We sell household goods online and want an entry-level robot that vacuums and mops hard floors and short rugs in flats.
Returns in this class come mainly from parcel damage, hair-bound brushes and robots that get stuck.

1. Volume: 100,000 a year.
2. It cleans under furniture that stands 95 mm off the floor, and passes between chair legs 400 mm apart.
3. It weighs no more than 3 kg empty. It carries 0.3 kg of dust and water together, with room for at least 300 ml of dust and 100 ml of water.
4. It runs for one hour at full suction on a charge, and travels at 0.25 m/s or more.
5. It crosses door sills 12 mm high and stops before a stair.
6. A touch of 5 N anywhere on its front half turns it back.
7. It charges overnight, within 8 hours, on our existing dock. The dock gives 19 V and 0.6 A through two sprung contacts, 67 mm apart and 51 mm in from the robot's front edge. They reach faces 9 to 11 mm above the floor. The dock guides the robot in with 38 kHz infrared beams. Our adapter, with a 5.5 x 2.1 mm plug, must fit too.
8. The owner empties the dust from above, without tools and without turning the robot over. Clearing hair from the brushes and changing brushes or cloths takes a household screwdriver at most.
9. The battery can be taken out from outside with the same screwdriver, for freight and returns.
10. With the dust container out, a 12 mm test finger must not reach the fan.
11. The boxed robot survives a fall of 800 mm. Nothing that moves may force a larger carton than the body needs.

---

**What the floor asks**

Loaded, the robot weighs about 2.5 + 0.3 = 2.8 kg, or 27 N. Three cases set the running gear: pulling a wet cloth, straddling a 12 mm sill, and braking at a stair. The 95 mm furniture gap and 400 mm chair gap allow a disc 350 mm across and 82 mm high. A disc can turn on the spot in a corner.

**Where dust, water and air go**

| Choice | Taken | Rejected, and why |
|---|---|---|
| Dust bin | In the middle, lifted out under a lid | Drawer at the rear: needs over 100 mm of low duct from the brush, where hair lodges, and takes the fan's place |
| Wheels | On sprung arms | Fixed: with the tank on, a 12 mm sill under the brush guard lifts them about 6 mm off the floor |
| Wheel gearing | Three spur stages | Two stages: 88 teeth of module 0.8, 70 mm across, as large as the wheel |
| Battery | Four cells in series, two by two | Three cells: 28 Wh, or 48 minutes at 35 W |
| Side brushes | Two arms | Three arms: one always stands at least 17 mm outside the rim |

From front to rear lie the caster, battery, roller brush, bin and fan. The drive wheels flank the bin, and a flat water tank hangs under the tail. The bin has about 2,100 mm² of section ahead of its filter and is 164 mm wide inside, which gives about 340 ml. The tank covers 17,000 mm². Held flat, it fills 7.6 mm deep, less the raised floor over its tapes: about 118 ml.

**Wheels that keep their grip**

Each wheel is 70 mm across, on an arm 54.4 mm long that swings about its motor's axis, so the motor's leads hardly move. The spring gives 0.46 N/mm x 26 mm = 12 N on a 31 mm lever, so the wheel presses down with 12 x 31 / 54.4 = 7 N. At a friction of 0.6, two wheels pull 8.4 N. That needs 0.15 N m at each axle.

The motor gives 5 mN m at 4,300 rpm. Through 53.8:1 at 73% this becomes 0.2 N m at 80 rpm, or 0.29 m/s. Its current limit allows 0.73 N m. The last gear then carries 0.73 / 0.0176 = 41 N on teeth 6 mm wide, about 25 MPa for moments and 7 MPa in running; acetal yields at about 65 MPa and bears about 25 MPa in fatigue. Two bronze bushes carry the axle. The wheel overhangs the nearer one by about 11 mm, so 7 N at the wheel puts about 13 N on that bush.

**Sills and stairs**

The bumper's underside is 14.75 mm up, so a 12 mm sill passes beneath. The caster's roller is only 18 mm across, and such a sill's edge lies above its axle. The fork's cheeks are therefore sloped skids that lift the nose. When the brush guard rests on the sill, the arms drop as needed, up to 23 mm.

A sill leaves the wheels 26 mm behind their axle. The pods of the switch and the jack, 5 mm up, follow at 49 mm, and the tank at 83 mm. So a sill less than 23 mm wide would catch the pods' upright fronts, and one less than about 57 mm the tank's. Two runners moulded under the belly lift the tail first: they slope down at 9 degrees, and 58 mm behind the axle they are as low as the tank's underside. With the weight over the axle they carry at most about 12 N, which at a friction of 0.3 asks for 12 x 0.48 = 6 N. The wheels, then about 5 mm down, still pull 7 N.

Four infrared sensors look down. The front pair sees 26 mm ahead of the caster's axle while the caster trails. Braking at 8.4 N / 2.8 kg = 3 m/s² takes 14 mm, which leaves 12 mm, or 40 ms, to react. Just after reversing the caster still leads and only 10 mm are left, so the robot must start forward slowly.

**Sweeping, and fitting the carton**

The roller is 141 mm long and 37 mm across, with its axis 18 mm up, so its tips brush 0.5 mm into the floor. Three flaps alternate with three bristle strips. A 7.33:1 train turns it at about 1,160 rpm. Side brushes of 75 mm reach feed it at about 150 rpm. They sweep 45 mm past the rim, yet lie inside it when parked.

**Air through the bin**

A 60 mm impeller at 15,000 rpm has a tip speed of 47 m/s. I expect about 1.5 kPa, to be tested. Foam closes the joints at both ends of the bin. The bin's rear face leans 4 degrees, so its seal is pressed as the bin drops in. Bars in the fan's inlet leave gaps of 8.4 mm.

**Feeling furniture**

The bumper floats on two diamond pegs and moves 4 mm back. Two springs of 0.146 N/mm are preloaded by 7 mm. Half way in they push with 2 x 0.146 x 9 = 2.6 N, and there the switches trip. Each switch faces along a diagonal, so flank hits register too. Ends 7 degrees short of the robot's middle would leave 175 x sin 7° = 21 mm of each flank without a bumper, so they run right back to it.

**Power and leads**

Wheels, roller, side brushes and fan draw 0.6 + 0.65 + 0.14 + 1 = 2.4 A, about 35 W. The electronics, with up to 0.6 A at 3.3 V, can add 2 W. The pack holds 14.4 x 2.6 = 37.4 Wh. With every motor at its limit the current is at most 7.4 A, so there is an 8 A fuse, a 15 A pack plug and a 10 A board socket. Leads run along the wheel housings, with slack at arms and bumper.

**Pieces for 100,000 a year**

| Family | Material | Process | What it asks of the shape |
|---|---|---|---|
| Shells, chassis, bumper, housings, wheels, bin | ABS | Injection moulding | 2 to 2.5 mm main walls, draft, rounded feet |
| Lid | PC-ABS | Injection moulding | Slides for its curved hinge necks |
| Gear cases and covers | PA6-GF30 | Injection moulding | Bosses for pins and bushes |
| Gears, roller caps, caster | Acetal | Injection moulding | Sunk gates, cored webs |
| Tank, windows, keys, impeller | PC | Injection moulding | Tank and impeller welded from two parts |
| Roller core; flaps | ABS; TPE | Extrusion | One section, dovetail slots |
| Tyres; side brushes | Natural rubber; TPU | Rubber moulding; injection moulding | Keys to the rim; square drive hole |
| Axles, caster stem; springs | Steel C10C; spring steel | Cold heading; coiling | Rolled grooves and knurls; hooks or closed ends |
| Charging plates | Brass C260, nickel plated | Stamping | Even thickness, bends |
| Seals; guard lip and bin flap; cloth | Foam; EPDM rubber; felt | Die cutting | Flat outlines |

Bought in: motors, battery, switches, bushes, one ball bearing, the pleated filter, bristles, magnets and screws.

**Building and opening it**

Gearboxes, wheel arms, fan and main board go onto the chassis from above. The top shell follows, held by six screws from below. The bumper plugs in and slides on from the front, and its strip locks it from below. Battery, roller, guard, brushes and tank come last.

The owner presses the lid and lifts the bin by its handle. The guard unlatches by hand, and the caster pulls out. Each side brush has one screw and the battery cover two. The tank hangs on magnets, and the cloth on hook tape.

**Check against the brief**

| Need | Verdict |
|---|---|
| 100,000 a year | The processes suit it; cavities and assembly hours to be worked out |
| Short rugs | Not shown: the pile's drag must be measured against 8.4 N of pull |
| 95 mm gap; 400 mm between legs | Met: 82 mm; 360 mm over the brushes |
| 3 kg empty | About 2.5 kg estimated; to be weighed |
| 0.3 kg load; 300 ml dust; 100 ml water | Room met: 340 and 118 ml; loaded running to be tested |
| One hour; 0.25 m/s | Hour to be tested: 61 to 64 minutes by calculation with a new pack. Speed met: 0.29 m/s |
| 12 mm sill | Bumper clears it by 2.7 mm; climbing to be tested, as plain friction fails at a square edge. Runners lift the tail over a narrow sill by calculation; their slope, and the cloth's edge behind them, are to be tested |
| Stairs | Met by calculation on a dry floor, going forward with the caster trailing; starts after reversing, and dark or wet floors, to be tested. Wet tyres need a friction of 0.33 to stop within 26 mm, and more to leave time to react |
| 5 N touch | To be tested, also at the bumper's ends: 2.6 N from the springs at the nose, plus switch levers and peg friction. On a flank the pegs' 45-degree faces, at a friction of 0.3, turn 2.3 N into 4.3 N before levers and skids; weaker springs may be needed |
| Dock, adapter, 8 hours | Charging met by calculation: contacts 67 mm apart, 51 mm in and 10.2 mm up; jack fits; 2.6 / 0.55 = 4.7 hours plus the final taper. The 38 kHz receivers aren't in the model yet; they must be added to the boards behind the bumper's windows |
| Emptying, hair, brushes, cloth | Met: by hand, but for one screw in each side brush |
| Battery removal | Met: two screws and a plug |
| Test finger | Met: 8.4 mm gaps |
| 800 mm fall; carton | Fall to be tested once the carton's cushions are designed; parked brushes stay inside the rim, but unloaded wheels drop 23 mm, so the tray must hold them up |

These weak spots stay open:

- The springs carry only 14 N of the weight; caster and cloth take the rest. With a wheel hanging 15 mm down, its load falls to about 4.6 N. If it slips, stiffer springs must go in.
- A square 12 mm edge asks for a friction of about 1.15, so the tyre's lugs must bite. Rubber alone gives 0.6, so they must hook over the edge: they run right across the tread, as a running rib or staggered rows would keep the edge out of the gaps. They are 2 mm deep and 3.8 mm apart. Trials must show whether that depth is enough; if not, the tyre gets deeper ones. They may be louder on tiles.
- The run time has 7% in hand at most, which an ageing pack will use up. Cells of 3,000 mAh fit the same bay and give 43.2 Wh / 37 W = 70 minutes.
- No sensor looks down behind the wheels, so the robot reverses only over floor it has just crossed. The controller must see to this: it may go no further back than the wheel encoders have counted forward since the last turn or lift, leaving out hard pulls, in which the wheels may slip. Only off the dock may it go further, and that must stand well away from stairs.
- Hair on a drive axle means taking off the bumper, the top shell and the wheel housing; the buyer must say whether service can do that.
- There is no emergency stop; a key press, a stall or a hanging wheel halts the motors, and the power switch cuts them off.

Next:

1. Try the lugs and the runners on square 12 mm sills, one of them narrow. This holds up the model's release.
2. Program the reversing limit, and a start below 0.15 m/s until the caster trails, and try it at a stair, also after the wheels have slipped. The model needn't wait for it, but sales must.

design.py (build123d, millimetres) builds the pieces and their assembly, and ends with product, the parts list, where each made piece names the folder of its shop programs. Its other words: bodies: what moves as one, the first standing still; joins: how the copies of a body hold; joints: a tree, each at 0 in the pose drawn; stops: copies that meet at the end of a range; couples: gears, screws, belts and cables; followers: pushed along until they touch; rolls: how it runs on the floor; springs: their two ends; cables: drawn only; order: each copy with the way it comes from, and how far; show: about six seconds of the product at work; along: threaded on before the wire is fixed; limbs: a latch, tab or flap that bends as part of its piece; yearly: how many are made in a year; spec: the ratings, loads, sizes and flows of such a product; drives: what moves each axis; tools: tool points with their payload. Part 1 of 4:

FILE: design.py
"""Round robot vacuum and mop, 350 x 82. It drives toward -x; its left side is -y."""
import math
from functools import cache

from build123d import *


SIDES = (-1, 1)  # left, right
FAR = 400
WALL, THIN, RIB = 2.5, 2.0, 1.6  # large shells, small housings, ribs
DRAFT, SHUT_OFF = 0.6, 3.5  # lean of walls; lean of edges along which the halves of a mould shut on each other
COVE, SMALL_COVE, ROOT = 1, 0.8, 0.6  # radius of inside corners: between walls, where room is short, and at the foot of ribs
VESTIGE = 0.5  # room for what a gate leaves
PLAY, LEAD_IN = 0.2, 0.3  # running clearance between mouldings; chamfer of a seat


def both(*points):
    """Each point on the left side, then on the right."""
    return [(x, side * y) for side in SIDES for x, y in points]


def shut_off(height):
    """How far a shut-off leans over that height."""
    return height * math.tan(math.radians(SHUT_OFF))


def polar(r, degrees, about=(0, 0)):
    return (about[0] + r * math.cos(math.radians(degrees)), about[1] + r * math.sin(math.radians(degrees)))


def centres(a, b):
    """Centre distance of two gears, each (module, teeth, shift)."""
    return a[0] * (a[1] + b[1]) / 2


# Bosses for thread-forming screws: outside, pilot hole, clearance hole
BOSS, PILOT, CLEAR = 6.2, 2.35, 3.2  # 2.9 screws
SMALL_BOSS, SMALL_PILOT, SMALL_CLEAR = 4.8, 1.75, 2.5  # 2.2 screws
PILOT_DEPTH, FLAT_HEAD, FLAT_LAND, WASHER_T = 10.5, 5.5, 0.4, 0.5

# Top shell, face plate, lid, keys, grille
HEIGHT, DECK = 82, 80
SHELL_R, SHELL_TOP_R, SHELL_FOOT, SHELL_EDGE = 174, 173.4, 25, 78.4
SHELL_END = 4.4  # where the white wall stops behind the bumper
FACE_R, FACE_FRONT_R = 162.5, 156
BROW_R, BROW, BROW_FOOT, BROW_NOTCH = 167.4, 76, 66, 44  # step of the shell under the bumper's lip
LID_L, LID_W, LID_GAP = 244, 108, 0.6
SPOT_L, SPOT_W = 38, 20
LID_SEAT = DECK - WALL  # floor of the recess under the lid
HINGE_X, HINGE_Z, HINGE_Y, HINGE_PIN, HINGE_PIN_L, LID_OPEN = 64, 77.8, 70, 3.2, 4.5, 100
NECK_R, NECK_W, NECK_T, NECK_DRAFT, TAIL_L, TAIL_DROOP, LID_STOP_Y = 12.5, 28, 3.8, 0.5, 28, 2, (62, 78)
LATCH_X, LATCH_FOOT, LATCH_SIZE = -48.5, 64, (7, 10, 12)
STRIKER_D, STRIKER_H, STRIKER_JAW = 5, 2, 4
KEY_X, KEY_L, KEY_W, KEY_PITCH, KEY_BEZEL = -108, 68, 27, 30, 2.5
KEY_BOARD_Z, KEY_BOARD_SIZE, KEY_SCREW_Y, TACT_H, TACT_TRAVEL = 70.9, (24, 80), 35, 4.3, 0.3
KEY_PIVOT, KEY_PIVOT_L, KEY_PIVOT_Z, KEY_TILT, KEY_GAP = 1.8, 25, 79.1, 2, 0.25
GRILLE_W, GRILLE_H, GRILLE_Z = 140, 38, 50
GRILLE_HOLE, GRILLE_PITCH, GRILLE_COUNT = 2.8, (5, 5.6), (27, 6)
DECK_RIB_X, DECK_RIB_Y, DECK_RIB_FOOT = (84, 106, 134), range(-90, 91, 20), 72
SHELL_SCREWS, POST_TOP = both((-125, 79), (22, 160), (118, 105)), 58

# Bumper
BUMPER_R, BUMPER_TOP_R, BUMPER_END, LIP_R, BUMPER_TRAVEL = 175, 174.4, 0, 160.5, 4  # it covers the whole front half
BAND_R, BAND_TOP, BAND_ARC = 176, 28, 160
WINDOW_L, WINDOW_H, WINDOW_Z, WINDOW_R, WINDOW_BEVEL = 48, 13, 54.5, 174.6, 30
WINDOW_ANGLES = (242.5, 180, 117.5)
STRIP_R, STRIP_BOSS_H = 155.5, 8.5
STRIP_SCREWS = both(*(polar(169.4, 180 - a) for a in (6, 38, 74)))
GUIDE_X, GUIDE_Y, GUIDE_PEG, GUIDE_EYE, SKID_Y = -36, 156, 4, 14, (-125, -45, 45, 125)
BUMPER_SHIFT, BUMPER_YAW = BUMPER_TRAVEL / math.sqrt(2), 0.7  # it floats so far along each diagonal, and turns so far
BUMPER_SPRING_X, BUMPER_SPRING_Y, BUMPER_SPRING_Z = -160, 50, 33
BUMPER_SPRING = dict(wire=0.4, outer=6, active_coils=10, free_length=27, fitted_length=20)
BUMP_SWITCH_X, BUMP_SWITCH_Y, BUMP_SWITCH_Z, PUSHER_GAP = -97, 126, 36.5, 0.1  # each faces along a diagonal, and trips after 1.4 of the 2.8

# Lever microswitch of the D2F size, 12.8 x 6.5 x 5.8
SWITCH_SIZE, SWITCH_HOLES = (12.8, 6.5, 5.8), ((-3.25, -1.25), (3.25, -1.25))
SWITCH_HOLE, SWITCH_PILOT = 2, 1.4  # for a 1.8 screw
LEVER_ROOT, LEVER_L, LEVER_T = (-5.5, 3.25), 13, 0.3
LEVER_FREE, LEVER_PRESSED = 17, 4  # the contact changes at 11 degrees

# Chassis: a belly inside a raised ledge, which also roofs the tank
BELLY, BELLY_R, BELLY_END, LEDGE, LEDGE_R = 11, 142, 78, 17, 151
FLOOR, LEDGE_TOP, BUMPER_FOOT = BELLY + WALL, LEDGE + WALL, LEDGE - 0.25
CHASSIS_R, CHASSIS_EDGE, NOSE_R = 173, 21.5, 163.8
FLOOR_RIB_X, FLOOR_RIB_Y, FLOOR_RIB_TOP, NOSE_WALL_TOP = (84, 103, 131), (24, 62, 92), 29, 63
POD_ANGLE, POD_R, POD_W, POD_FOOT, POD_Z = 66, (151.6, 169), 29, 5, 11.5
POD_SCREWS, POD_CUTOUT = both((160, 10.6)), (13.6, 8.6)
BAY_X, BAY_Y, BAY_TOP = (-110, -71.5), (-46, 32), 52  # battery bay
BAY_SCREWS, BAY_LEAD = ((-88, BAY_Y[0] - 7.5), (-88, BAY_Y[1] + 7.5)), (sum(BAY_X) / 2, -41.2)
BAY_HOLE, BAY_RIB = (14, 8.5), 14  # the hole passes the plug of the battery's lead
INLINE_SIZE, INLINE_Z, INLINE_PITCH, INLINE_NOSE, INLINE_WALL = (12, 5.2, 10), 36, 3.5, 5, 0.7  # the pack's plug, and its socket
PACK_SIZE, PACK_Y, PACK_RIB = (37, 70, 37), -3.3, 9.25  # four 18650 cells
PLATE_X, PLATE_Y, PLATE_W, PLATE_T, PLATE_Z, PLATE_SEAT, PLATE_SCREW_Y = -125, 33.5, 14, 0.8, 10.2, 20.5, 46  # charging plates
CLIFFS, CLIFF_TOP = both((-148, 31), (-81, 122)), 26  # the front pair looks down 26 ahead of the caster; the robot stops in 15
CLIFF_EYES, CLIFF_BORE, CLIFF_STOP, LENS_D, LENS_Z = ((-3.25, -2.2), (3.25, -2.2)), 4.8, 3.6, 4.6, 18
SENSOR_SIZE, SENSOR_PEG, SENSOR_PEGS = (23, 10, 1), 1.6, ((-9.3, 0), (9.3, 0))  # infrared boards
CLIFF_PADS, BUMPER_PADS, KEY_PADS = (0, 3.5), (0, 3.5), (-8, 0)  # where the leads are soldered in

# Main board
BOARD_X, BOARD_Y, BOARD_Z, BOARD_T = (-145, -62), 50, 60, 1.6
BOARD_SCREWS, BOARD_PROPS = ((-106, -36), (-106, 27), (-76, -36), (-76, 1)), both((-140, 34))
BOARD_NOTCHES = ((-83, -50, 28, 60), (BAY_LEAD[0] - 6, BAY_LEAD[0] + 6, -60, -33))  # round the roller motor and the battery lead
SERIES = {  # top-entry JST plugs; ends: the length beyond the outer pins; row: from the middle to the pins; mated: the height with the plug in
    "PH": dict(name="Socket", amps=2, pitch=2, ends=3.9, width=4.5, row=0.55, height=6, mated=8),
    "EH": dict(name="Charge socket", amps=3, pitch=2.5, ends=5, width=3.8, row=0.3, height=6, mated=8.1),
    "ZH": dict(name="Signal socket", amps=1, pitch=1.5, ends=3, width=3.5, row=0.45, height=4.5, mated=5.6)}
SOCKETS = {  # x, y, series, pins, turn. Motors take PH, the charger EH, switches and sensors ZH; plugs that are alike have the same pin-out
    "power": (-67.5, -42, "ZH", 2, -90), "left wheel": (-66.5, -26, "PH", 6, 90), "fan": (-66.5, -10.5, "PH", 4, 90),
    "roller": (-67.6, 1, "PH", 2, -90), "jack": (-87.5, 34, "EH", 2, 90), "right wheel": (-93, 46.6, "PH", 6, 180), "right brush": (-108, 45.5, "PH", 2, 0),
    "right cliffs": (-122, 45.5, "ZH", 6, 0), "right bump": (-136, 45.5, "ZH", 2, 0), "left brush": (-108, -45.5, "PH", 2, 0), "left cliffs": (-122, -45.5, "ZH", 6, 0),
    "left bump": (-136, -45.5, "ZH", 2, 0), "plates": (-140.5, -23, "EH", 2, 90), "keys": (-140.5, 24, "ZH", 4, 90)}
SIDE_SOCKETS = {  # side entry, JST VH and PH; length: from the pins to the plug's end
    "battery": dict(at=(BAY_LEAD[0], -17), turn=0, pins=3, pitch=3.96, length=15.5, height=8.5),
    "bumper": dict(at=(-139, 0), turn=-90, pins=15, pitch=SERIES["PH"]["pitch"], length=8.2, height=4.8)}
LANE_Y, LANE_Z, COMB_X = 95, 54, (0, 32)  # the leads' way between the bin and a wheel housing

# Gears: module, teeth, profile shift
PINION, FIRST_WHEEL, FIRST_PINION = (0.5, 12, 0.3), (0.5, 44, -0.3), (0.6, 12, 0.3)
SECOND_WHEEL, SECOND_PINION, AXLE_WHEEL = (0.6, 48, -0.3), (0.8, 12, 0.3), (0.8, 44, -0.3)
IDLER, SOCKET_GEAR, SIDE_WHEEL = (0.6, 36, -0.3), (0.6, 24, 0.3), (0.5, 40, -0.3)
BACKLASH, GEAR_PIN, GEAR_BORE, PIN_SEAT, PRESS, LIGHT_PRESS, SHAFT_FLAT = 0.1, 2, 2.15, 2.02, 0.04, 0.02, 0.3
GEAR_W, PINION_W = 4, 5.5
PINION_Z, FIRST_Z, UPPER_Z, AXLE_GEAR_Z, CASE_H = 3.6, 4.5, 9, 2.5, 13.6  # levels in the wheel and roller gear cases

# Wheel modules. An arm's X runs from the motor to the axle, its Z outward.
WHEEL_D, WHEEL_W, TRACK, RIM_D, TREAD_LUGS, RIM_KEYS = 70, 20, 235, 60, 24, 6
AXLE_Z, ARM_Y, ARM_RISE, ARM_DROP = WHEEL_D / 2, 129, 1, 25  # with the tank on, the arms stand clear of their upper stops, and the cloth bears 3 to 4 N
FIRST_X = centres(PINION, FIRST_WHEEL)
SECOND_X = FIRST_X + centres(FIRST_PINION, SECOND_WHEEL)
ARM_L = SECOND_X + centres(SECOND_PINION, AXLE_WHEEL)
ARM_R, ARM_END_R, JOURNAL_R, TRUNNION_R, MOTOR_EDGE = 15.4, 21.2, 14, 4, 0.8
ARM_SCREWS = (*both((20, 14.2)), (ARM_L + 22.6, 0))
WHEEL_MOTOR = dict(d=24.4, length=31, boss=(6.2, 1.5), shaft=2, reach=9.2, flat=PINION_Z, screw=3, pitch=17, tags=both((0, 8.2)))
AXLE_D, AXLE_HEX, AXLE_TIP, CLIP_GROOVE, CLIP_T = 6, 5, 4, 3.2, 0.6
AXLE_END, HEX_START, CLIP_Z = 15, -5.2, -18
BUSH_D, BUSH_L = 9, 6
WHEEL_Z = TRACK / 2 - WHEEL_W / 2 - ARM_Y  # the wheel's inner face
LEVER_H, LEVER_W, LEVER_PIN = 31, 7, 4.2
ARM_ROOF = AXLE_Z + ARM_END_R + ARM_L * math.sin(math.radians(ARM_RISE))
WELL_X, WELL_Y, WELL_CORNER, WELL_BEVEL = (-71.6, 39), (105.5, 147), 6.6, 12
WELL_SCREWS, WELL_BRACES = ((-18, 98.4), (-5, 154.2), (46.2, 126)), (0, 16, 32)
SPRING_X, SPRING_Y, SPRING_Z = -ARM_L - LEVER_PIN / 2, 137.3, AXLE_Z + LEVER_H
WHEEL_SPRING = dict(wire=0.8, outer=6.5, active_coils=48, free_length=54, fitted_length=80)  # inside the hooks; wound open; 12.2 N: 7 N at the wheel
SPRING_POST_X = SPRING_X + WHEEL_SPRING["fitted_length"] - LEVER_PIN / 2
DROP_SWITCH_X, DROP_SWITCH_Y, DROP_SWITCH_Z = -34.6, 123, 61.4  # the lever's pin trips it after 21 of the wheel's 23 mm of drop

# Caster
CASTER_X, CASTER_TRAIL, CASTER_D, CASTER_W, FORK_R = -132, 8, 18, 14, 17
FORK_TOP, FORK_SKIRT, CASTER_ROOF, STEM_TOP, STEM_D = 23, LEDGE, 28, 48, 4
THRUST_R, THRUST_RELIEF = 3.2, 0.6  # the chassis rests on a narrow land of the fork's hub
STEM_GROOVE, STEM_RING = (STEM_TOP + 0.1, STEM_TOP + 1.5), (3, 0.8)  # an O-ring keeps the caster in, and lets it be pulled out by hand
STEM_MOUTH, STEM_LEAD_ANGLE = 5, 20  # a cone at each end of the stem's bore leads the O-ring in

# Roller unit. The gear case's X runs from the motor down to the roller.
ROLLER_X, ROLLER_Z, ROLLER_D, ROLLER_Y, CORE_D, CORE_BORE, ROLLER_ROWS = -44, 18, 37, (-73.5, 67.5), 20, 7, 6  # the tips brush 0.5 into the floor
CHAMBER_R, CHAMBER_Y, ROLLER_PEG = 20, (-89, 71), 6
ROLLER_PIN, ROLLER_PIN_L, ROLLER_BUSH_D, ROLLER_BUSH_L = 3, 12, 6, 4  # a steel pin in a bronze bush at each far end
BEARING_BORE, BEARING_D, BEARING_W, BEARING_Z, BEARING_LIP = 12, 18, 4, -1, 16.6  # 6701-2RS; it also centres the gear case in the chamber's wall
CRUSH_RIBS, CRUSH_RIB, CRUSH = 8, 1.6, 0.1  # ribs centre the bearing, and take up the scatter of its moulded seat
IDLER_X = FIRST_X + centres(FIRST_PINION, IDLER)
SOCKET_X = IDLER_X + centres(IDLER, SOCKET_GEAR)
DRIVE_LEAN, DRIVE_Y = 27, CHAMBER_Y[1] + THIN
DRIVE_MOTOR_AT = polar(SOCKET_X, 90 + DRIVE_LEAN, (ROLLER_X, ROLLER_Z))  # x, z
DRIVE_SCREWS, DRIVE_FEET = (*both((21.5, 13.6)), (-13, 10.2)), ((ROLLER_X - 26, 17.4), (ROLLER_X + 26, 17.4))
ROLLER_MOTOR = dict(d=28, length=38, boss=(10, 2.6), shaft=2.3, reach=9.2, flat=PINION_Z, screw=2.5, pitch=16, tags=[(-10, 0), (10, 0)])
CHAMBER_SCREWS, CHAMBER_BOSS_TOP = ((-72.5, -78), (-15.5, -78), (-15.5, 24)), 22.5
DUCT_X, DUCT_Y = (-37, -24.6), 45
GUARD_FOOT, GUARD_HOOK_X, GUARD_HOOK_Y, GUARD_LATCH_X, GUARD_LATCH_Y, GUARD_LATCH_W = 4.5, -75, 57, -19.5, 48, 14
GUARD_BLOCK_Y = (56.2, 59.2)

# Side brushes. A gearbox's X runs from the brush to the motor.
BRUSH_X, BRUSH_Y, BRUSH_R, BRUSH_ARMS, BRUSH_DROOP, BRUSH_ARM_R = -100, 105, 75, 2, 6, 28
SIDE_STEP, SIDE_Z, SIDE_H, SIDE_R, SIDE_GEAR_W, SIDE_LAYER = centres(PINION, SIDE_WHEEL), 20.2, 12.6, 13.4, 3, 3.4
SIDE_GEAR_Z, SIDE_SCREWS = THIN + 0.2, both((17, 17.2))
SIDE_SHAFT, SIDE_POST, HUB_TOP, HUB_SEAT, HUB_FOOT = 7, 4.8, 10.2, 6.9, 4.6
SIDE_MOTOR = dict(d=32, length=19.5, boss=(6.2, 1.5), shaft=2, reach=7.8, flat=THIN + PLAY, screw=2.5, pitch=17, tags=both((0, 12)))

# Bin
BIN_X, BIN_Y, BIN_FOOT, BIN_TOP, BIN_LEAN = (-41, 47), 84, FLOOR + 2, 70, 4
BIN_SLOPE, BIN_TOE = 19, -6  # the sloping front lies on x + z = BIN_SLOPE
OUTLET_Y, OUTLET_Z = 48, (53.5, 65)
FILTER_X, FILTER_T, PREFILTER_T, FILTER_Y = 25, 10, 4, 58
SEAL_T, SEAL_GAP, SEAL_W = 3, 2, 3.5
GASKET_T, GASKET_Y, BIN_RIM = 2, (60.7, 63.7), BIN_TOP - 1.3  # the cover squeezes its gasket by 35%
HANDLE_X, HANDLE_Z, HANDLE_L, HANDLE_PIN_L = 3, 74.6, 38, 8
HANDLE_BAR = 14  # a stiff grip keeps the bail's pins in their ears
CATCH_X, CATCH_Z, CATCH_W, TAB_W, TAB_Y = 12, 55, 10, 18, BIN_Y + 0.5
BIN_MAGNETS, BIN_MAGNET_D, CRADLE_Y = both((4, 45)), 6, 66
HATCH_X, HATCH_Y = (-42, 49), 87

# Fan and ducts
FAN_X, FAN_Z, SCROLL_H, IMPELLER_R, EYE_R, BLADES, BLADE_H = 100, 33.5, 14, 30, 17, 9, 8.6
TONGUE_R, TONGUE_ANGLE, SCROLL_R, NOZZLE_X = 32.5, -38, 44, 43
FAN_MOUNTS = (polar(47, 62), polar(50, 140), (10, -54))
FAN_SCREWS = (polar(39.4, 35), polar(42, 105), polar(47.6, 255))
FAN_MOTOR = dict(d=35, length=12, boss=(6.2, 1.5), shaft=3, reach=11.4, flat=4.3, screw=2.5, pitch=14, tags=[])
IMPELLER_NOSE, FAN_GROOVE, FAN_VENTS, EYELET_FLANGE = 9.5, 2.3, [polar(20, a) for a in range(45, 360, 90)], 0.4
HOOD_R, HOOD_Y, HOOD_TOP, HOOD_BARS = 23, 53, 71, range(-40, 41, 10)
EXHAUST_X, EXHAUST_Y, EXHAUST_R, EXHAUST_TOP, EXHAUST_SCREWS = 139, 73, 169, 71, both((144, 78.4))

# Tank and cloth
TANK_R, TANK_X, TANK_WALL, CLOTH_X, CLOTH_T = 170, 83, 2, 86.5, 3
TANK_FOOT = CLOTH_T
TANK_MAGNETS, TANK_PEGS, MAGNET_D, MAGNET_H = both((98, 118), (153, 42)), both((95, 72)), 8, 2
WICKS, WICK_D, FILL_AT, FILL_D, AIR_HOLE = both((116, 50)), 7, (151, 0), 14, (150, 0)  # the filler lies at the rear rim, where the air gathers when the tank is tipped up
TAPES, TAPE_SIZE, TAPE_SEAT = (*both((97, 62)), (135, 0)), (20, 122), 1  # two hold the leading edge; all are sunk, so that the floor of the tank backs the cloth

# Where the sub-assemblies stand
ARMS = [Plane((-ARM_L, side * ARM_Y, AXLE_Z), (1, 0, 0), (0, side, 0)).location for side in SIDES]
SIDE_BOXES = [Location((BRUSH_X, side * BRUSH_Y, SIDE_Z), (0, 0, -90 * side)) for side in SIDES]
DRIVE = Plane((DRIVE_MOTOR_AT[0], DRIVE_Y, DRIVE_MOTOR_AT[1]), (math.sin(math.radians(DRIVE_LEAN)), 0, -math.cos(math.radians(DRIVE_LEAN))), (0, 1, 0)).location
FAN = Location((FAN_X, 0, FAN_Z))
PODS = [Rot(0, 0, side * POD_ANGLE) for side in SIDES]
WINDOWS = [Rot(0, 0, a) * Plane((0, 0, WINDOW_Z), (0, 1, 0), (1, 0, 0)).location for a in WINDOW_ANGLES]
BUMP_SWITCHES = [Plane((BUMP_SWITCH_X, side * BUMP_SWITCH_Y, BUMP_SWITCH_Z + SWITCH_SIZE[2] / 2), (1, side, 0), (0, 0, side)).location for side in SIDES]
DROP_SWITCHES = [Plane((DROP_SWITCH_X, side * DROP_SWITCH_Y, DROP_SWITCH_Z + SWITCH_SIZE[2] / 2), (0, side, 0), (0, 0, side)).location for side in SIDES]
CLIFF_BOARDS = [Plane((x, y, CLIFF_TOP + SENSOR_SIZE[2]), (0, 1, 0), (0, 0, -1)).location for x, y in CLIFFS]
ALONG_Y = Plane((0, 0, 0), (1, 0, 0), (0, -1, 0))  # sketches in x and z; its heights are -y
ALONG_X = Plane.YZ  # sketches in y and z; its heights are x
FLIP = Rot(180, 0, 0)


def spot(place, x=0, y=0, z=0):
    """Where a point of a sub-assembly lies in the robot."""
    return tuple((place * Pos(x, y, z)).position)


def plan(places, points):
    return [spot(place, *point)[:2] for place in places for point in points]


# Sketches

def rect(x0, x1, y0, y1, r=0):
    with BuildSketch() as s:
        with Locations(((x0 + x1) / 2, (y0 + y1) / 2)):
            RectangleRounded(abs(x1 - x0), abs(y1 - y0), r) if r else Rectangle(abs(x1 - x0), abs(y1 - y0))
    return s.sketch


def rects(points, w, h, r=0):
    with BuildSketch() as s:
        with Locations(*points):
            RectangleRounded(w, h, r) if r else Rectangle(w, h)
    return s.sketch


def discs(points, d):
    with BuildSketch() as s:
        with Locations(*points):
            Circle(d / 2)
    return s.sketch


def disc(d, at=(0, 0)):
    return discs([at], d)


def square(size):
    return rects([(0, 0)], size, size)


def diamonds(points, size):
    with BuildSketch() as s:
        with Locations(*points):
            Rectangle(size, size, rotation=45)
    return s.sketch


def oval(length, width, at=(0, 0), turn=90):
    with BuildSketch() as s:
        with Locations(at):
            SlotOverall(length, width, rotation=turn)
    return s.sketch


def bar(a, b, width):
    """A round-ended strip from a to b."""
    return oval(math.dist(a, b) + width, width, ((a[0] + b[0]) / 2, (a[1] + b[1]) / 2), math.degrees(math.atan2(b[1] - a[1], b[0] - a[0])))


def outline(*points):
    with BuildSketch() as s:
        Polygon(*points, align=None)
    return s.sketch


def hexagon(across):
    with BuildSketch() as s:
        RegularPolygon(across / 2, 6, major_radius=False)
    return s.sketch


def link(x0, r0, x1, r1):
    """Two circles on the X axis and the tangents between them."""
    a = math.degrees(math.acos((r0 - r1) / (x1 - x0)))
    with BuildSketch() as s:
        with BuildLine():
            ThreePointArc(polar(r0, a, (x0, 0)), (x0 - r0, 0), polar(r0, -a, (x0, 0)))
            Line(polar(r0, -a, (x0, 0)), polar(r1, -a, (x1, 0)))
            ThreePointArc(polar(r1, -a, (x1, 0)), (x1 + r1, 0), polar(r1, a, (x1, 0)))
            Line(polar(r1, a, (x1, 0)), polar(r0, a, (x0, 0)))
        make_face()
    return s.sketch


def rounded(sketch, r, *corners):
    """The sketch with the corners nearest to those points rounded."""
    with BuildSketch() as s:
        add(sketch)
        fillet([s.vertices().sort_by_distance((*c, 0))[0] for c in corners], r)
    return s.sketch


def paired(sketch):
    """A sketch of the right side together with its mirror image."""
    return sketch + sketch.mirror(Plane.XZ)


@cache
def teeth(module, count, shift):
    """Involute teeth of 20 degrees. A pinion has a tooth on the X axis and a wheel has a gap, so that gears in a row mesh."""
    pressure, pitch = math.radians(20), module * count / 2
    base, tip, root = pitch * math.cos(pressure), pitch + module * (1 + shift), pitch - module * (1.25 - shift)
    involute = lambda a: math.tan(a) - a
    thickness = module * (math.pi / 2 + 2 * shift * math.tan(pressure)) - BACKLASH / 2
    half = lambda r: math.degrees(thickness / 2 / pitch + involute(pressure) - involute(math.acos(min(base / r, 1))))
    start, step = max(base, root), 360 / count
    radii = (start, (start + tip) / 2, tip)
    with BuildSketch() as s:
        with BuildLine() as tooth:
            ThreePointArc([polar(r, -half(r)) for r in radii])
            Line(polar(tip, -half(tip)), polar(tip, half(tip)))
            ThreePointArc([polar(r, half(r)) for r in radii[::-1]])
            gap = [polar(start, half(start)), polar(root, half(root)), polar(root, step - half(root)), polar(start, step - half(start))]
            Polyline(gap if start > root else gap[1:3])
            add([tooth.line.rotate(Axis.Z, k * step) for k in range(1, count)])
        make_face()
    return s.sketch.rotate(Axis.Z, 0 if shift > 0 else step / 2)


# Features: each works on the part that is being built

def prism(sketch, z0, z1, taper=DRAFT, on=Plane.XY):
    """The sketch extruded from height z0 to z1 of a plane, narrowing by the taper on its way."""
    solids = []
    for face in sketch.faces():
        solid = extrude(face.moved(Pos(0, 0, z0)), z1 - z0, dir=(0, 0, 1), mode=Mode.PRIVATE).solid()
        if taper:
            flanks = [f for f in solid.faces() if abs(f.normal_at().Z) < 0.5]
            solid = solid.draft(flanks, Plane.XY.offset(z0), taper if z1 > z0 else -taper)
        solids.append(solid.moved(on.location))
    return Part(solids)


def pad(sketch, z0, z1, taper=DRAFT, on=Plane.XY):
    add(prism(sketch, z0, z1, taper, on))


def pocket(sketch, z0, z1, taper=DRAFT, on=Plane.XY):
    add(prism(sketch, z0, z1, taper, on), mode=Mode.SUBTRACT)


def pierce(sketch, z0, z1, on=Plane.XY):
    pocket(sketch, z0, z1, 0, on)


def lying_at(edges, *heights):
    """Those of the edges that lie level at these heights."""
    return edges.filter_by(lambda edge: any(all(abs((edge @ t).Z - z) < 0.01 for t in (0, 0.5, 1)) for z in heights))


def inside_corners(part):
    """The edges in which two faces meet in a sharp inside corner."""
    normals, found = {}, ShapeList()
    for face in part.faces():
        for edge in face.edges():
            normal = face.normal_at(edge @ 0.5)
            if normals.setdefault(edge, normal).cross(normal).dot(edge % 0.5) > 0.5:
                found.append(edge)
    return found


def cove(builder, r=COVE):
    """Rounds the corners in which the last feature meets the part."""
    fillet(builder.edges(Select.NEW), r)


def hollow(sketch, z0, z1, r=COVE, taper=DRAFT):
    """A pocket with a rounded corner all round its floor at z1."""
    with BuildPart(mode=Mode.PRIVATE) as room:
        pad(sketch, z0, z1, taper)
        fillet(lying_at(room.edges(), z1), r)
    add(room.part, mode=Mode.SUBTRACT)


def seats(points, d, z0, z1, taper=0):
    """Round seats with a lead-in at z0."""
    pocket(discs(points, d), z0, z1, taper)
    pocket(discs(points, d + 2 * LEAD_IN), z0, z0 + math.copysign(LEAD_IN + 0.1, z1 - z0), 45)


def pilots(points, d, z0, z1, on=Plane.XY):
    """Cored holes for thread-forming screws, which enter at z0."""
    pocket(discs(points, d + 0.05), z0, z1, 0.5, on)


def countersinks(points, z0, z1):
    """Holes for flat-head 2.9 screws, which enter at z0."""
    way = math.copysign(1, z1 - z0)
    pierce(discs(points, CLEAR), z0, z1)
    pierce(discs(points, FLAT_HEAD + 0.2), z0, z0 + way * (FLAT_LAND - 0.1))
    pocket(discs(points, FLAT_HEAD + 0.2), z0 + way * (FLAT_LAND - 0.1), z0 + way * 1.7, 45)


def shaft_seat(motor, fit, z0, z1):
    """A D-shaped bore for a motor's shaft, with a lead-in at z0."""
    d = motor["shaft"]
    pierce(disc(d - fit) & rect(-d, d / 2 - SHAFT_FLAT, -d, d), z0, z1)
    pocket(disc(d + 2 * LEAD_IN), z0, z0 + math.copysign(LEAD_IN + 0.1, z1 - z0), 45)


def turned(*points, corners=(), arc=360):
    """A profile of (radius, height) revolved about Z; corners: (number of the point, radius)."""
    profile = outline(*points)
    for k, r in corners:
        profile = rounded(profile, r, points[k])
    return revolve(profile.moved(Plane.XZ.location), Axis.Z, arc, mode=Mode.PRIVATE)


def behind(x, z0, z1, lean=DRAFT):
    """All that lies behind x, with a face that leans back as it rises from z0."""
    return prism(rect(x, FAR, -FAR, FAR), z0, z1, lean)


# Chassis

def floor_at(x, y):
    """Height of the chassis floor's upper face."""
    rise = max((math.hypot(x, y) - BELLY_R) / (LEDGE_R - BELLY_R), x > BELLY_END)
    return FLOOR + (LEDGE - BELLY) * min(rise, 1)


def well_plan(grow):
    shape = rect(WELL_X[0] - grow, WELL_X[1] + grow, WELL_Y[0] - grow, WELL_Y[1] + grow)
    return rounded(rounded(shape, WELL_CORNER + grow, *((x, WELL_Y[1]) for x in WELL_X)), 2 + grow, *((x, WELL_Y[0]) for x in WELL_X))


def saddles(side, reach=4):
    """The two bearings of a suspension arm, half in the chassis and half in the wheel housing; reach: how far they run out of the well."""
    return [prism(disc(2 * (r + PLAY), (-ARM_L, AXLE_Z)), -side * (y - 4 * way), -side * (y + reach * way), 0, ALONG_Y) for r, y, way in ((JOURNAL_R, WELL_Y[0], -1), (TRUNNION_R, WELL_Y[1], 1))]


def bay_plan(grow):
    return rect(BAY_X[0] - grow, BAY_X[1] + grow, BAY_Y[0] - grow, BAY_Y[1] + grow, 2 + grow)


def bay_cover_plan(grow):
    return bay_plan(1.6 + grow) + bar(*BAY_SCREWS, 10 + 2 * grow)


def exhaust_plan(inset):
    return rect(EXHAUST_X + inset, FAR, -EXHAUST_Y + inset, EXHAUST_Y - inset, 6 - inset)


def well_ties():
    """Ribs from a wheel well's wall to its screw bosses."""
    nearest = lambda x, y: (min(x, WELL_X[1] + 1.8), min(max(y, WELL_Y[0] - 1.8), WELL_Y[1] + 1.8))
    return [(p, nearest(*p)) for p in WELL_SCREWS]


def cliff_block(place):
    """The block round a cliff sensor's two tunnels, with a wing to each peg."""
    eyes, pegs = plan([place], CLIFF_EYES), plan([place], SENSOR_PEGS)
    return bar(*eyes, CLIFF_BORE + 2.6) + [bar(eye, peg, 3.6) for eye, peg in zip(eyes, pegs)]


def switch_posts(places, foot, top, depth):
    """A microswitch stands on two posts: one has a peg, the other takes its screw."""
    pad(discs(plan(places, SWITCH_HOLES), SMALL_BOSS), foot, top)
    pad(discs(plan(places, SWITCH_HOLES[:1]), SWITCH_HOLE - 0.1), top, top + 3, 2)
    pilots(plan(places, SWITCH_HOLES[1:]), SWITCH_PILOT, top, top - depth)


def rib(profile, y, width, root):
    """A drafted rib on each side, with that profile in x and z."""
    add([prism(profile, -FAR, FAR, 0, ALONG_Y) & prism(rects([at], FAR, width), root, HEIGHT, 0.5) for at in both((0, y))])


def lid_stop(y, root):
    """The gusset on which a tail of the open lid rests."""
    x, z = polar(TAIL_L, -TAIL_DROOP - LID_OPEN, (HINGE_X, HINGE_Z))
    x -= NECK_T / 2 - (y - 0.7 - HINGE_Y + NECK_W / 2) * math.tan(math.radians(NECK_DRAFT)) + 0.02
    return outline((HATCH_X[1] + 1, root), (HATCH_X[1] + 1, z + 3), (x - 0.03, z + 3), (x + 0.03, z - 3), (x + 13.5, FLOOR_RIB_TOP - 1), (x + 14, root))


def footed(shape, root, floor, top):
    """The block that a well is sunk in, with a rounded foot on a floor at that height; shape(grow) is its plan."""
    with BuildPart(mode=Mode.PRIVATE) as p:
        pad(shape(COVE + 0.1), root, floor, 0)
        pad(shape(0), root, top)
        cove(p)
    return p.part


def runner():
    """Slopes down under the belly, and lifts the tail over a sill before the pods and the tank get there."""
    return outline((2, BELLY + 1), (58, TANK_FOOT), (BELLY_END - 1, TANK_FOOT), (BELLY_END - 0.5, BELLY + 1))


def bin_cradle(root):
    """Carries the bin, and guides its foot between the two seals."""
    toe, heel, top = BIN_TOE + 0.4 - PLAY, spot(bin_back(-0.3).location, 0, BIN_FOOT)[0] + PLAY, BIN_FOOT + 5
    return outline((toe - 4.5, root), (toe - 4, top), (toe - 1.8, top), (toe - 0.1, BIN_FOOT + 1.5), (toe, BIN_FOOT), (heel, BIN_FOOT), (heel + 0.1, BIN_FOOT + 1.5), (heel + 2.4, top), (HATCH_X[1] + 1, top), (HATCH_X[1] + 1, root))


@cache
def make_chassis():
    root = BELLY - 1
    bosses = {AXLE_Z: both(*WELL_SCREWS), SIDE_Z + SIDE_H - THIN: plan(SIDE_BOXES, SIDE_SCREWS),
              FAN_Z - 2: plan([FAN], FAN_MOUNTS), FAN_Z - PLAY: EXHAUST_SCREWS, PLATE_SEAT: both((PLATE_X, PLATE_SCREW_Y))}
    seat = BUMPER_SPRING_X + BUMPER_SPRING["fitted_length"]
    caster, nose_at, eyes = (CASTER_X, 0), (BUMPER_TRAVEL / 2, 0), plan(CLIFF_BOARDS, CLIFF_EYES)
    with BuildPart() as p:
        # Dish, with a lip that locates the top shell
        pad(disc(2 * NOSE_R, nose_at) + (disc(2 * CHASSIS_R) & rect(SHELL_END, FAR, -FAR, FAR)), root, SHELL_FOOT)
        room = turned((0, FLOOR), (BELLY_R - 0.7, FLOOR), (LEDGE_R - 0.7, LEDGE_TOP), (167.2, LEDGE_TOP), (169.9, 22), (170, 40), (0, 40))
        over_tank = outline((BELLY_END - 5, FLOOR), (BELLY_END - 1.4, FLOOR), (BELLY_END + 2.1, LEDGE_TOP), (FAR, LEDGE_TOP), (FAR, 0), (BELLY_END - 5, 0))
        add(room - prism(rounded(over_tank, 2 * COVE, (BELLY_END - 1.4, FLOOR)), -FAR, FAR, 0, ALONG_Y), mode=Mode.SUBTRACT)
        pad((disc(2 * (SHELL_R - WALL - PLAY)) - disc(2 * 170.1)) & rect(SHELL_END + 4, FAR, -FAR, FAR), SHELL_FOOT, SHELL_FOOT + 2.5, 0)
        # Wheel wells, battery bay, caster well, bin well, foot of the exhaust duct
        wheel_wells, caster_well = lambda grow: paired(well_plan(WALL + 0.2 + grow)), lambda grow: disc(2 * (FORK_R + 1.5 + WALL + grow), caster)
        add(footed(wheel_wells, root, FLOOR, AXLE_Z))
        add(footed(wheel_wells, root, LEDGE_TOP, AXLE_Z) & prism(paired(rect(-FAR, FAR, WELL_Y[1] - 4, FAR)), root, AXLE_Z, 0))
        add(prism(paired(well_plan(0)), AXLE_Z, root) & room, mode=Mode.SUBTRACT)
        pad(bay_cover_plan(THIN), root, FLOOR + THIN)
        cove(p)
        pad(bay_plan(WALL), root, BAY_TOP + WALL)
        cove(p)
        add(footed(caster_well, root, FLOOR, CASTER_ROOF + WALL))
        add(footed(caster_well, root, LEDGE_TOP, CASTER_ROOF + WALL) & prism(rect(-FAR, 3 - LEDGE_R, -FAR, FAR), root, AXLE_Z, 0))
        pad(disc(STEM_D + 2 * WALL, caster), CASTER_ROOF, STEM_TOP)
        cove(p)
        pad((rect(-FAR, HATCH_X[1] + 2.9, -HATCH_Y - 2.9, HATCH_Y + 2.9, 7.9) - rect(-FAR - 9, HATCH_X[1], -HATCH_Y, HATCH_Y, 5)) & rect(BIN_TOE, FAR, -FAR, FAR), root, BROW_FOOT - 1, 0.5)
        cove(p)
        pocket(rect(HATCH_X[1] - 2, HATCH_X[1] + 5, -HOOD_Y - 4, HOOD_Y + 4), BROW_FOOT, FAN_Z + SCROLL_H - 1.5, 1)
        rib(bin_cradle(root), CRADLE_Y, RIB + 0.2, root)
        cove(p, ROOT)
        pad(discs(BIN_MAGNETS, BIN_MAGNET_D + 3), root, BIN_FOOT)
        pad((exhaust_plan(0) - exhaust_plan(THIN)) & disc(2 * (EXHAUST_R - 3)), root, FAN_Z - PLAY)
        cove(p)
        # Wall behind the bumper; ribs that stiffen the floor over the tank
        nose = disc(2 * NOSE_R - 1.6, nose_at) - disc(2 * NOSE_R - 7.2, nose_at)
        pad(nose & paired(rect(-FAR, BUMP_SWITCH_X - 13, BUMPER_SPRING_Y + 10, FAR)), LEDGE + 1, NOSE_WALL_TOP, 0.5)
        cove(p, ROOT)
        pad(nose & rect(-FAR, 0, -FORK_R, FORK_R), LEDGE + 1, WINDOW_Z - WINDOW_H, 0.5)
        cove(p, ROOT)
        inner, middle, outer = FLOOR_RIB_Y
        ribs = [rect(HATCH_X[1] + 1, EXHAUST_X + 1, y - 0.9, y + 0.9) for y in (inner, middle)] + [rect(HATCH_X[1] + 9, FLOOR_RIB_X[-1], outer - 0.9, outer + 0.9)]
        ribs += [rect(x - 0.9, x + 0.9, y0, y1) for x, y0, y1 in zip(FLOOR_RIB_X, (inner, inner, 0), (outer + 42, outer + 16, outer + 8))]
        pad(paired(Sketch() + ribs), root, FLOOR_RIB_TOP, 0.5)
        cove(p, ROOT)
        for y in LID_STOP_Y:
            rib(lid_stop(y, root), y, THIN + 0.2, root)
        # Posts for the top shell, bosses and their ribs
        pad(discs(SHELL_SCREWS, 11.6), root, POST_TOP + 2, 0.9)
        cove(p)
        for top, points in bosses.items():
            pad(discs(points, BOSS + 0.3), root, top)
            cove(p, ROOT)
        for boss, wall in well_ties():
            pad(paired(bar(boss, wall, RIB)), root, AXLE_Z - 3)
        pad(rects(both(*((x, (HATCH_Y + WELL_Y[0]) / 2) for x in WELL_BRACES)), THIN, WELL_Y[0] - HATCH_Y - WALL), root, AXLE_Z - 1)
        cove(p, ROOT)
        pad(paired(Sketch() + [rect(x - 1.2, x + 1.2, HATCH_Y + 2, LANE_Y + 6) for x in COMB_X]), root, LANE_Z + 5)  # combs for the leads
        pocket(rects(both(*((x, LANE_Y - 2) for x in COMB_X)), 5, 2.2) + rects(both(*((x, LANE_Y + 2) for x in COMB_X)), 5, 3), LANE_Z + 5, LANE_Z - 2)
        pad(discs(BAY_SCREWS, BOSS + 0.3), root, FLOOR + 10)
        pad(discs(BOARD_SCREWS, BOSS), BAY_TOP + 1, BOARD_Z)
        cove(p, ROOT)
        pad(rects(BOARD_PROPS, WALL, 8) + rects([(x + 3, y) for x, y in BOARD_PROPS], 6, WALL), root, BOARD_Z)
        cove(p, ROOT)
        # Spring seats with cheeks and a saddle; posts for the bumper switches
        pad(rects(both((seat + 1.1, BUMPER_SPRING_Y)), WALL, 11) + rects(both((seat + 3.5, BUMPER_SPRING_Y)), 5, THIN), root, BUMPER_SPRING_Z + 5)
        pad(rects(both(*((seat - 1, BUMPER_SPRING_Y + d) for d in (-4.4, 4.4))), 4, RIB + 0.2), root, BUMPER_SPRING_Z + 4)
        pad(rects(both((seat - 1, BUMPER_SPRING_Y)), 4, RIB + 0.2), root, BUMPER_SPRING_Z - BUMPER_SPRING["outer"] / 2 - PLAY)
        switch_posts(BUMP_SWITCHES, root, BUMP_SWITCH_Z, 7)
        # Cliff sensor blocks; caps over the tank's magnets and pegs
        pad(Sketch() + [cliff_block(place) for place in CLIFF_BOARDS], root, CLIFF_TOP)
        pad(discs(plan(CLIFF_BOARDS, SENSOR_PEGS), SENSOR_PEG), CLIFF_TOP, CLIFF_TOP + 2, 0)
        pad(discs(TANK_MAGNETS, MAGNET_D + 4), root, LEDGE + MAGNET_H + THIN)
        pad(discs(TANK_PEGS, 9.4), root, LEDGE + 3.4 + THIN)
        # Underside: ramp up to the ledge, room for the tank, chamfered rim
        add(turned((0, 0), (0, BELLY), (BELLY_R, BELLY), (LEDGE_R, LEDGE), (168, LEDGE), (CHASSIS_R + 0.5, CHASSIS_EDGE + 0.5), (CHASSIS_R + 0.5, 0)), mode=Mode.SUBTRACT)
        pierce(rounded(outline((BELLY_END - 3.5, 2 * BELLY - LEDGE), (BELLY_END + 3.5, LEDGE), (FAR, LEDGE), (FAR, 2 * BELLY - LEDGE)), COVE, (BELLY_END, LEDGE)), -FAR, FAR, ALONG_Y)
        pad(diamonds(both((GUIDE_X, GUIDE_Y)), GUIDE_PEG), LEDGE, BUMPER_FOOT - THIN, 0)  # guide the bumper
        add([prism(runner(), -FAR, FAR, 0, ALONG_Y) & prism(rects([at], FAR, THIN), FLOOR, 0, 0.5) for at in both((0, FLOOR_RIB_Y[1]))])
        # Openings for wheels and arms, and their bearings
        pierce(paired(well_plan(-0.4) - rect(-FAR, -43, 0, ARM_Y - 1) - rect(-FAR, -66, 0, FAR)), root, LEDGE_TOP + 1)
        add([s for side in SIDES for s in saddles(side)], mode=Mode.SUBTRACT)
        # Rooms that open downward
        pocket(bay_cover_plan(PLAY), root, BELLY + THIN, 0)
        hollow(bay_plan(0) - rects([(sum(BAY_X) / 2 + d, BAY_Y[0]) for d in (-BAY_RIB, BAY_RIB)], RIB - 0.2, 2 * (PACK_Y - PACK_SIZE[1] / 2 - 0.6 - BAY_Y[0])), BELLY + 1, BAY_TOP, taper=0.5)
        hollow(disc(2 * (FORK_R + 1.5), caster), root, CASTER_ROOF)
        pocket(discs(SHELL_SCREWS, 7.8), root, POST_TOP - THIN, 0.9)
        pierce(discs(TANK_MAGNETS, MAGNET_D + 0.1), root, LEDGE + MAGNET_H)
        pocket(discs(TANK_PEGS, 5.4), LEDGE, LEDGE + 3.4, 3)
        pierce(discs(BIN_MAGNETS, BIN_MAGNET_D + 0.1), BIN_FOOT - MAGNET_H, BIN_FOOT)
        # Brush chamber, its gear case, and slots for the guard's hooks and latches
        pierce(rect(ROLLER_X - CHAMBER_R, ROLLER_X + CHAMBER_R, *CHAMBER_Y) + rect(ROLLER_X - 13, ROLLER_X + 11.5, 0, DRIVE_Y + CASE_H + THIN + 0.6)
               + rect(ROLLER_X - 4, ROLLER_X + 4, 0, DRIVE_Y + CASE_H + ROLLER_BUSH_L + 1.6), root, FLOOR + 1)
        pierce(rects(both((GUARD_HOOK_X + 3.5, GUARD_HOOK_Y)), 7, 8.6) + paired(rect(GUARD_LATCH_X - 0.3, GUARD_LATCH_X + 8.1, GUARD_LATCH_Y - GUARD_LATCH_W / 2 - 0.4, GUARD_BLOCK_Y[1] + 0.4)), root, FLOOR + 1)
        # Holes through the floor
        pierce(discs(both((BRUSH_X, BRUSH_Y)), SIDE_SHAFT + 4.6) + rects(both((PLATE_X, PLATE_Y)), PLATE_W + 0.6, PLATE_W + 0.6), root, LEDGE_TOP + 1)
        pierce(discs(plan(PODS, POD_SCREWS), SMALL_CLEAR) + discs(plan(PODS, [(POD_R[0] + 6, 0)]), 8.5), root, LEDGE_TOP + 1)
        pocket(discs(eyes, CLIFF_BORE), CLIFF_TOP, LENS_Z)  # emitter and receiver each have a black tunnel up to their board
        pierce(discs(eyes, CLIFF_STOP), root, LENS_Z)
        pierce(rects([BAY_LEAD], *BAY_HOLE, 1), BAY_TOP - 1, BAY_TOP + WALL + 1)
        pierce(disc(STEM_D + 0.15, caster), CASTER_ROOF, STEM_TOP)
        pocket(disc(STEM_MOUTH, caster), CASTER_ROOF, CASTER_ROOF + THIN, STEM_LEAD_ANGLE)
        pocket(disc(STEM_MOUTH, caster), STEM_TOP, STEM_TOP - THIN, STEM_LEAD_ANGLE)
        # Screw holes
        pocket(discs(SHELL_SCREWS, BOSS + 0.6), POST_TOP + 2, POST_TOP, 3)
        pierce(discs(SHELL_SCREWS, CLEAR), POST_TOP - THIN - 1, POST_TOP + 1)
        countersinks(CHAMBER_SCREWS, BELLY, FLOOR)
        add([prism(disc(PILOT + 0.05, at), top, max(top - PILOT_DEPTH, floor_at(*at) - 1.1), 0.5) for top, points in bosses.items() for at in points], mode=Mode.SUBTRACT)
        add([prism(disc(CLEAR + 0.3, at), root, top - PILOT_DEPTH - RIB) for top, points in bosses.items() for at in points if top - PILOT_DEPTH > floor_at(*at) + 2], mode=Mode.SUBTRACT)  # tall bosses are cored from below
        pilots(BAY_SCREWS, PILOT, BELLY + THIN, FLOOR + 8.4)
        pilots(BOARD_SCREWS, PILOT, BOARD_Z, BAY_TOP + 1)
    return p.part


def make_battery_cover():
    with BuildPart() as p:
        pad(bay_cover_plan(0), BELLY, BELLY + THIN, 0)
        pad(rects([(sum(BAY_X) / 2 + d, PACK_Y) for d in (-PACK_RIB, PACK_RIB)], RIB, 60), BELLY + THIN, FLOOR + 0.2, 0)
        pad(rects([(sum(BAY_X) / 2 + side * (PACK_SIZE[0] / 2 - 0.6), PACK_Y) for side in SIDES], RIB, PACK_SIZE[1] - 4), BELLY + THIN, BELLY + THIN + 4)  # stiffen it beside the cells
        countersinks(BAY_SCREWS, BELLY, BELLY + THIN)
    return p.part


def make_battery_pad():
    with BuildPart() as p:
        pad(rects([(0, 0)], 32, 56, 3), 0, 2, 0)
    return p.part


def make_pod():
    """Carries the power switch on the left and the charging jack on the right."""
    with BuildPart() as p:
        pad(rect(*POD_R, -POD_W / 2, POD_W / 2, 3), LEDGE, POD_FOOT, 1)
        fillet(p.edges().group_by(Axis.Z)[0], 1.2)
        hollow(rect(POD_R[0] + RIB, POD_R[1] - RIB, -POD_W / 2 + RIB, POD_W / 2 - RIB, 1.4) - discs(POD_SCREWS, SMALL_BOSS + 0.1), LEDGE, POD_FOOT + RIB, SMALL_COVE, 1)
        pilots(POD_SCREWS, SMALL_PILOT, LEDGE, POD_FOOT + RIB)
        pierce(rects([(0, POD_Z)], *POD_CUTOUT), POD_R[1] - 3, POD_R[1] + 1, ALONG_X)
    return p.part


PLATE_BEND = PLATE_T  # inside radius
PLATE_LEG, PLATE_TAB = 5, 9.5


def make_charging_plate():
    half, t, rise = PLATE_W / 2, PLATE_T, PLATE_SEAT - PLATE_Z
    section = outline((-half, PLATE_LEG), (-half, 0), (half, 0), (half, rise), (half + PLATE_TAB, rise), (half + PLATE_TAB, rise + t),
                      (half - t, rise + t), (half - t, t), (t - half, t), (t - half, PLATE_LEG))
    section = rounded(section, PLATE_BEND + t, (-half, 0), (half, 0), (half - t, rise + t))
    section = rounded(section, PLATE_BEND, (t - half, t), (half - t, t), (half, rise))
    with BuildPart() as p:
        pad(section, -half, half, 0, ALONG_X)
        pierce(disc(CLEAR, (0, PLATE_SCREW_Y - PLATE_Y)), rise - 1, rise + 1)
    return p.part


def make_cliff_lens():
    """Shuts a tunnel against dust; it is dyed to pass only infrared."""
    r = LENS_D / 2
    with BuildPart() as p:
        with BuildSketch(Plane.XZ):
            with BuildLine():
                Polyline((0, 1.6), (0, 0), (r, 0), (r, 1.3))
                TangentArc((0, 1.6), (r, 1.3), tangent=(1, 0))
            make_face()
        revolve(axis=Axis.Z)
    return p.part


# Top shell and what it carries

SHELL_GATE, FACE_GATE, GATE_RELIEF = (95, 20), (LID_W / 2 + 7, 0), 8  # deck and face plate each have a recess for the other's gate


def shell_front_room(coves=(4, 6)):
    """The inside of the shell's front half, where it steps down under the bumper's lip."""
    inner, under, foot = FACE_FRONT_R - WALL, DECK - WALL, BROW_R + 0.3
    return turned((0, 0), (foot + shut_off(BROW_FOOT), 0), (foot, BROW_FOOT), (BROW_R - THIN, BROW_FOOT), (BROW_R - THIN - 0.2, BROW - WALL), (inner - 0.2, BROW - WALL), (inner - 0.4, under), (0, under),
                  corners=[(k, COVE) for k in coves])


def brow_notch():
    """Lets fingers reach the bumper's socket"""
    return prism(rect(-FAR, -FACE_FRONT_R, -BROW_NOTCH / 2, BROW_NOTCH / 2), BROW_FOOT - 1, BROW - WALL, SHUT_OFF)


def grille_window(grow):
    return rects([(0, GRILLE_Z)], GRILLE_W + 2 * grow, GRILLE_H + 2 * grow, 3 + grow)


def key_plan(inset):
    return oval(KEY_L - 2 * (KEY_BEZEL + inset), KEY_W - 2 * (KEY_BEZEL + inset))

def key_pivot(play):
    return disc(KEY_PIVOT + play, (0, KEY_PIVOT_Z)) + rect(-(KEY_PIVOT + play) / 2, (KEY_PIVOT + play) / 2, KEY_PIVOT_Z, DECK + play)


@cache
def make_top_shell():
    under, seat_under = DECK - WALL, LID_SEAT - 2.2
    key_screws = both((KEY_X, KEY_SCREW_Y))
    with BuildPart() as p:
        rear = turned((0, SHELL_FOOT), (SHELL_R, SHELL_FOOT), (SHELL_TOP_R, SHELL_EDGE), (FACE_R + 0.6, DECK), (0, DECK), corners=[(2, 1.8)])
        add(rear & behind(SHELL_END, SHELL_FOOT - 1, HEIGHT))
        add(turned((0, BROW_FOOT), (BROW_R, BROW_FOOT), (BROW_R - 0.2, BROW), (FACE_FRONT_R - 0.2, BROW), (FACE_FRONT_R - 0.4, DECK), (0, DECK), corners=[(2, 1.5), (3, COVE)]))
        room = turned((0, SHELL_FOOT - 1), (SHELL_R - WALL, SHELL_FOOT - 1), (SHELL_TOP_R - WALL, SHELL_EDGE - 2.1), (FACE_R + 0.4, under), (0, under), corners=[(2, COVE)])
        add(room & behind(SHELL_END + WALL, SHELL_FOOT - 2, HEIGHT), mode=Mode.SUBTRACT)
        add(shell_front_room(), mode=Mode.SUBTRACT)
        pierce(grille_window(0.3), 150, SHELL_R + 1, ALONG_X)
        add(brow_notch(), mode=Mode.SUBTRACT)
        # Recess for the lid, and the bin's hatch with its skirt
        pad(oval(LID_L + 6.4, LID_W + 6.4), under + 0.5, seat_under, 0)
        cove(p)
        pad(rects(both((HINGE_X, HINGE_Y)), 10, NECK_W + 2 * (HINGE_PIN_L + WALL), 1), under + 0.5, HINGE_Z - 3.8)
        pad(rect(HATCH_X[0] - THIN, HATCH_X[1] - 6, -HATCH_Y - THIN, HATCH_Y + THIN, 3), seat_under + 0.5, BROW_FOOT)
        cove(p)
        pad(rects([(LATCH_X, 0)], LATCH_SIZE[0] + 4, LATCH_SIZE[1] + 4, 1), seat_under + 0.5, LATCH_FOOT - THIN)
        hollow(oval(LID_L + 1.6, LID_W + 1.6), DECK + 1, LID_SEAT, taper=0)
        pocket(rect(*HATCH_X, -HATCH_Y, HATCH_Y, 4), BROW_FOOT - 5, DECK)
        pocket(rects([(LATCH_X, 0)], LATCH_SIZE[0] + 0.4, LATCH_SIZE[1] + 0.4), LID_SEAT, LATCH_FOOT)
        # Ribs under the deck
        reach = lambda at: math.sqrt((FACE_R - 3) ** 2 - (abs(at) + RIB / 2) ** 2)
        ribs = [rects([(x, 0)], RIB, 2 * reach(x)) for x in DECK_RIB_X] + [rect(DECK_RIB_X[0], reach(y), y - RIB / 2, y + RIB / 2) for y in DECK_RIB_Y]
        pad(Sketch() + ribs, under + 0.3, DECK_RIB_FOOT)
        cove(p, ROOT)
        # Slots and pin seats for the lid's goosenecks
        pocket(paired(rect(HINGE_X - NECK_R - NECK_T - 0.7, HINGE_X + TAIL_L + NECK_T / 2 + 0.7, HINGE_Y - NECK_W / 2 - 0.35, HINGE_Y + NECK_W / 2 + 0.35)), BROW_FOOT + 4, DECK + 1)
        groove = disc(HINGE_PIN + PLAY, (HINGE_X, HINGE_Z)) + rects([(HINGE_X, HINGE_Z + 2)], HINGE_PIN + PLAY, 4)
        for side in SIDES:
            pierce(groove, side * (HINGE_Y - NECK_W / 2 - HINGE_PIN_L - 0.5), side * (HINGE_Y + NECK_W / 2 + HINGE_PIN_L + 0.5), ALONG_Y)
        # Opening and bearings for the key, and screw bosses
        pad(rects([(KEY_X, 0)], KEY_W + 2, 5), under + 0.3, under - 0.7, 0)
        pierce(key_plan(0).moved(Pos(KEY_X, 0)), under - 1, DECK + 1)
        pierce(key_pivot(PLAY), KEY_X - KEY_W / 2 + 0.3, KEY_X + KEY_W / 2 - 0.3, ALONG_X)
        pad(discs(SHELL_SCREWS, BOSS + 0.4), under + 0.3, POST_TOP)
        pad(discs(key_screws, BOSS), under + 0.3, KEY_BOARD_Z + BOARD_T)
        pierce(disc(GATE_RELIEF, FACE_GATE), DECK - VESTIGE, DECK)
        pilots(SHELL_SCREWS, PILOT, POST_TOP, under)
        pilots(key_screws, PILOT, KEY_BOARD_Z + BOARD_T, DECK - 0.6)
    return p.part


def make_face_plate():
    shape = disc(2 * FACE_FRONT_R) + (disc(2 * FACE_R) & rect(SHELL_END + 0.6, FAR, -FAR, FAR))
    with BuildPart() as p:
        pad(rounded(shape, 2, *both((SHELL_END, FACE_R), (SHELL_END, FACE_FRONT_R - 1))), DECK, HEIGHT, 0)
        fillet(p.edges().group_by(Axis.Z)[-1], 1.4)
        pierce(oval(LID_L + 2 * LID_GAP, LID_W + 2 * LID_GAP), DECK, HEIGHT)
        fillet(p.faces().sort_by(Axis.Z)[-1].inner_wires()[0].edges(), 1.2)
        pierce(oval(KEY_L + 0.4, KEY_W + 0.4, (KEY_X, 0)), DECK, HEIGHT)
        pocket(disc(GATE_RELIEF + 2, SHELL_GATE), DECK, DECK + VESTIGE, 60)
    return p.part


def neck_room(side, outward=0):
    """The drafted width of a gooseneck."""
    return prism(rect(-FAR, FAR, side * (HINGE_Y - NECK_W / 2), side * (HINGE_Y + NECK_W / 2 + outward)), HEIGHT + 2, HINGE_Z - TAIL_L)


def make_lid():
    axis = (HINGE_X, HINGE_Z)
    ring = disc(2 * (NECK_R + NECK_T), axis) - disc(2 * NECK_R, axis) - rect(0, HINGE_X, DECK + 0.5, FAR) - rect(HINGE_X, FAR, HINGE_Z, FAR)
    neck = ring + bar(axis, polar(TAIL_L, -TAIL_DROOP, axis), NECK_T)
    root = HINGE_X - NECK_R - NECK_T / 2
    wedge = outline((root, DECK + 0.5), (root, DECK - RIB), (root - 60, DECK), (root - 60, DECK + 0.5))
    with BuildPart() as p:
        pad(oval(LID_L, LID_W), DECK, HEIGHT, 0)
        fillet(p.edges().group_by(Axis.Z)[-1], 0.5)
        pierce(oval(SPOT_L, SPOT_W) - oval(SPOT_L - 2, SPOT_W - 2), HEIGHT - 0.5, HEIGHT)
        # Goosenecks with their pins and their tails, which stop on the chassis; two jaws for the latch's striker, which dip into the latch's pocket
        for side in SIDES:
            inner, outer = -side * (HINGE_Y - NECK_W / 2), -side * (HINGE_Y + NECK_W / 2)
            add((prism(neck, inner, outer, NECK_DRAFT, ALONG_Y) + prism(wedge, inner, outer, 0, ALONG_Y)) & neck_room(side))
            pad(disc(HINGE_PIN, axis), inner + side * HINGE_PIN_L, outer - side * HINGE_PIN_L, 0, ALONG_Y)
        cup = disc(STRIKER_D + 2.2, (LATCH_X, 0)) - disc(STRIKER_D + 0.1, (LATCH_X, 0))
        pad(cup & rects([(LATCH_X, 0)], STRIKER_JAW, FAR), DECK, DECK - STRIKER_H + 0.4, 0)
    return p.part


def make_key_panel():
    """The bezel round the key. It also shuts the key's bearings."""
    with BuildPart() as p:
        pad(oval(KEY_L, KEY_W) - key_plan(0), DECK, HEIGHT, 0)
        fillet(p.edges().group_by(Axis.Z)[-1], 0.5)
    return p.part


def make_key():
    """One rocker, which tips onto the power switch or the home switch."""
    with BuildPart() as p:
        pad(key_plan(0.4), DECK, HEIGHT, 0)
        fillet(p.edges().group_by(Axis.Z)[-1], 0.5)
        # Pivot, with shoulders that keep its ends clear of their bearings' ends; pushers
        pad(key_pivot(0), -KEY_PIVOT_L / 2, KEY_PIVOT_L / 2, 0, ALONG_X)
        pad(rects([(side * (KEY_W / 2 - KEY_BEZEL - PLAY - 0.5), 0) for side in SIDES], 1, 2 * KEY_PIVOT), DECK, KEY_PIVOT_Z, 0)
        pad(rects(both((0, KEY_PITCH / 2)), 5.4, 1.4), DECK, KEY_BOARD_Z + BOARD_T + TACT_H + KEY_GAP, 1)
    return p.part
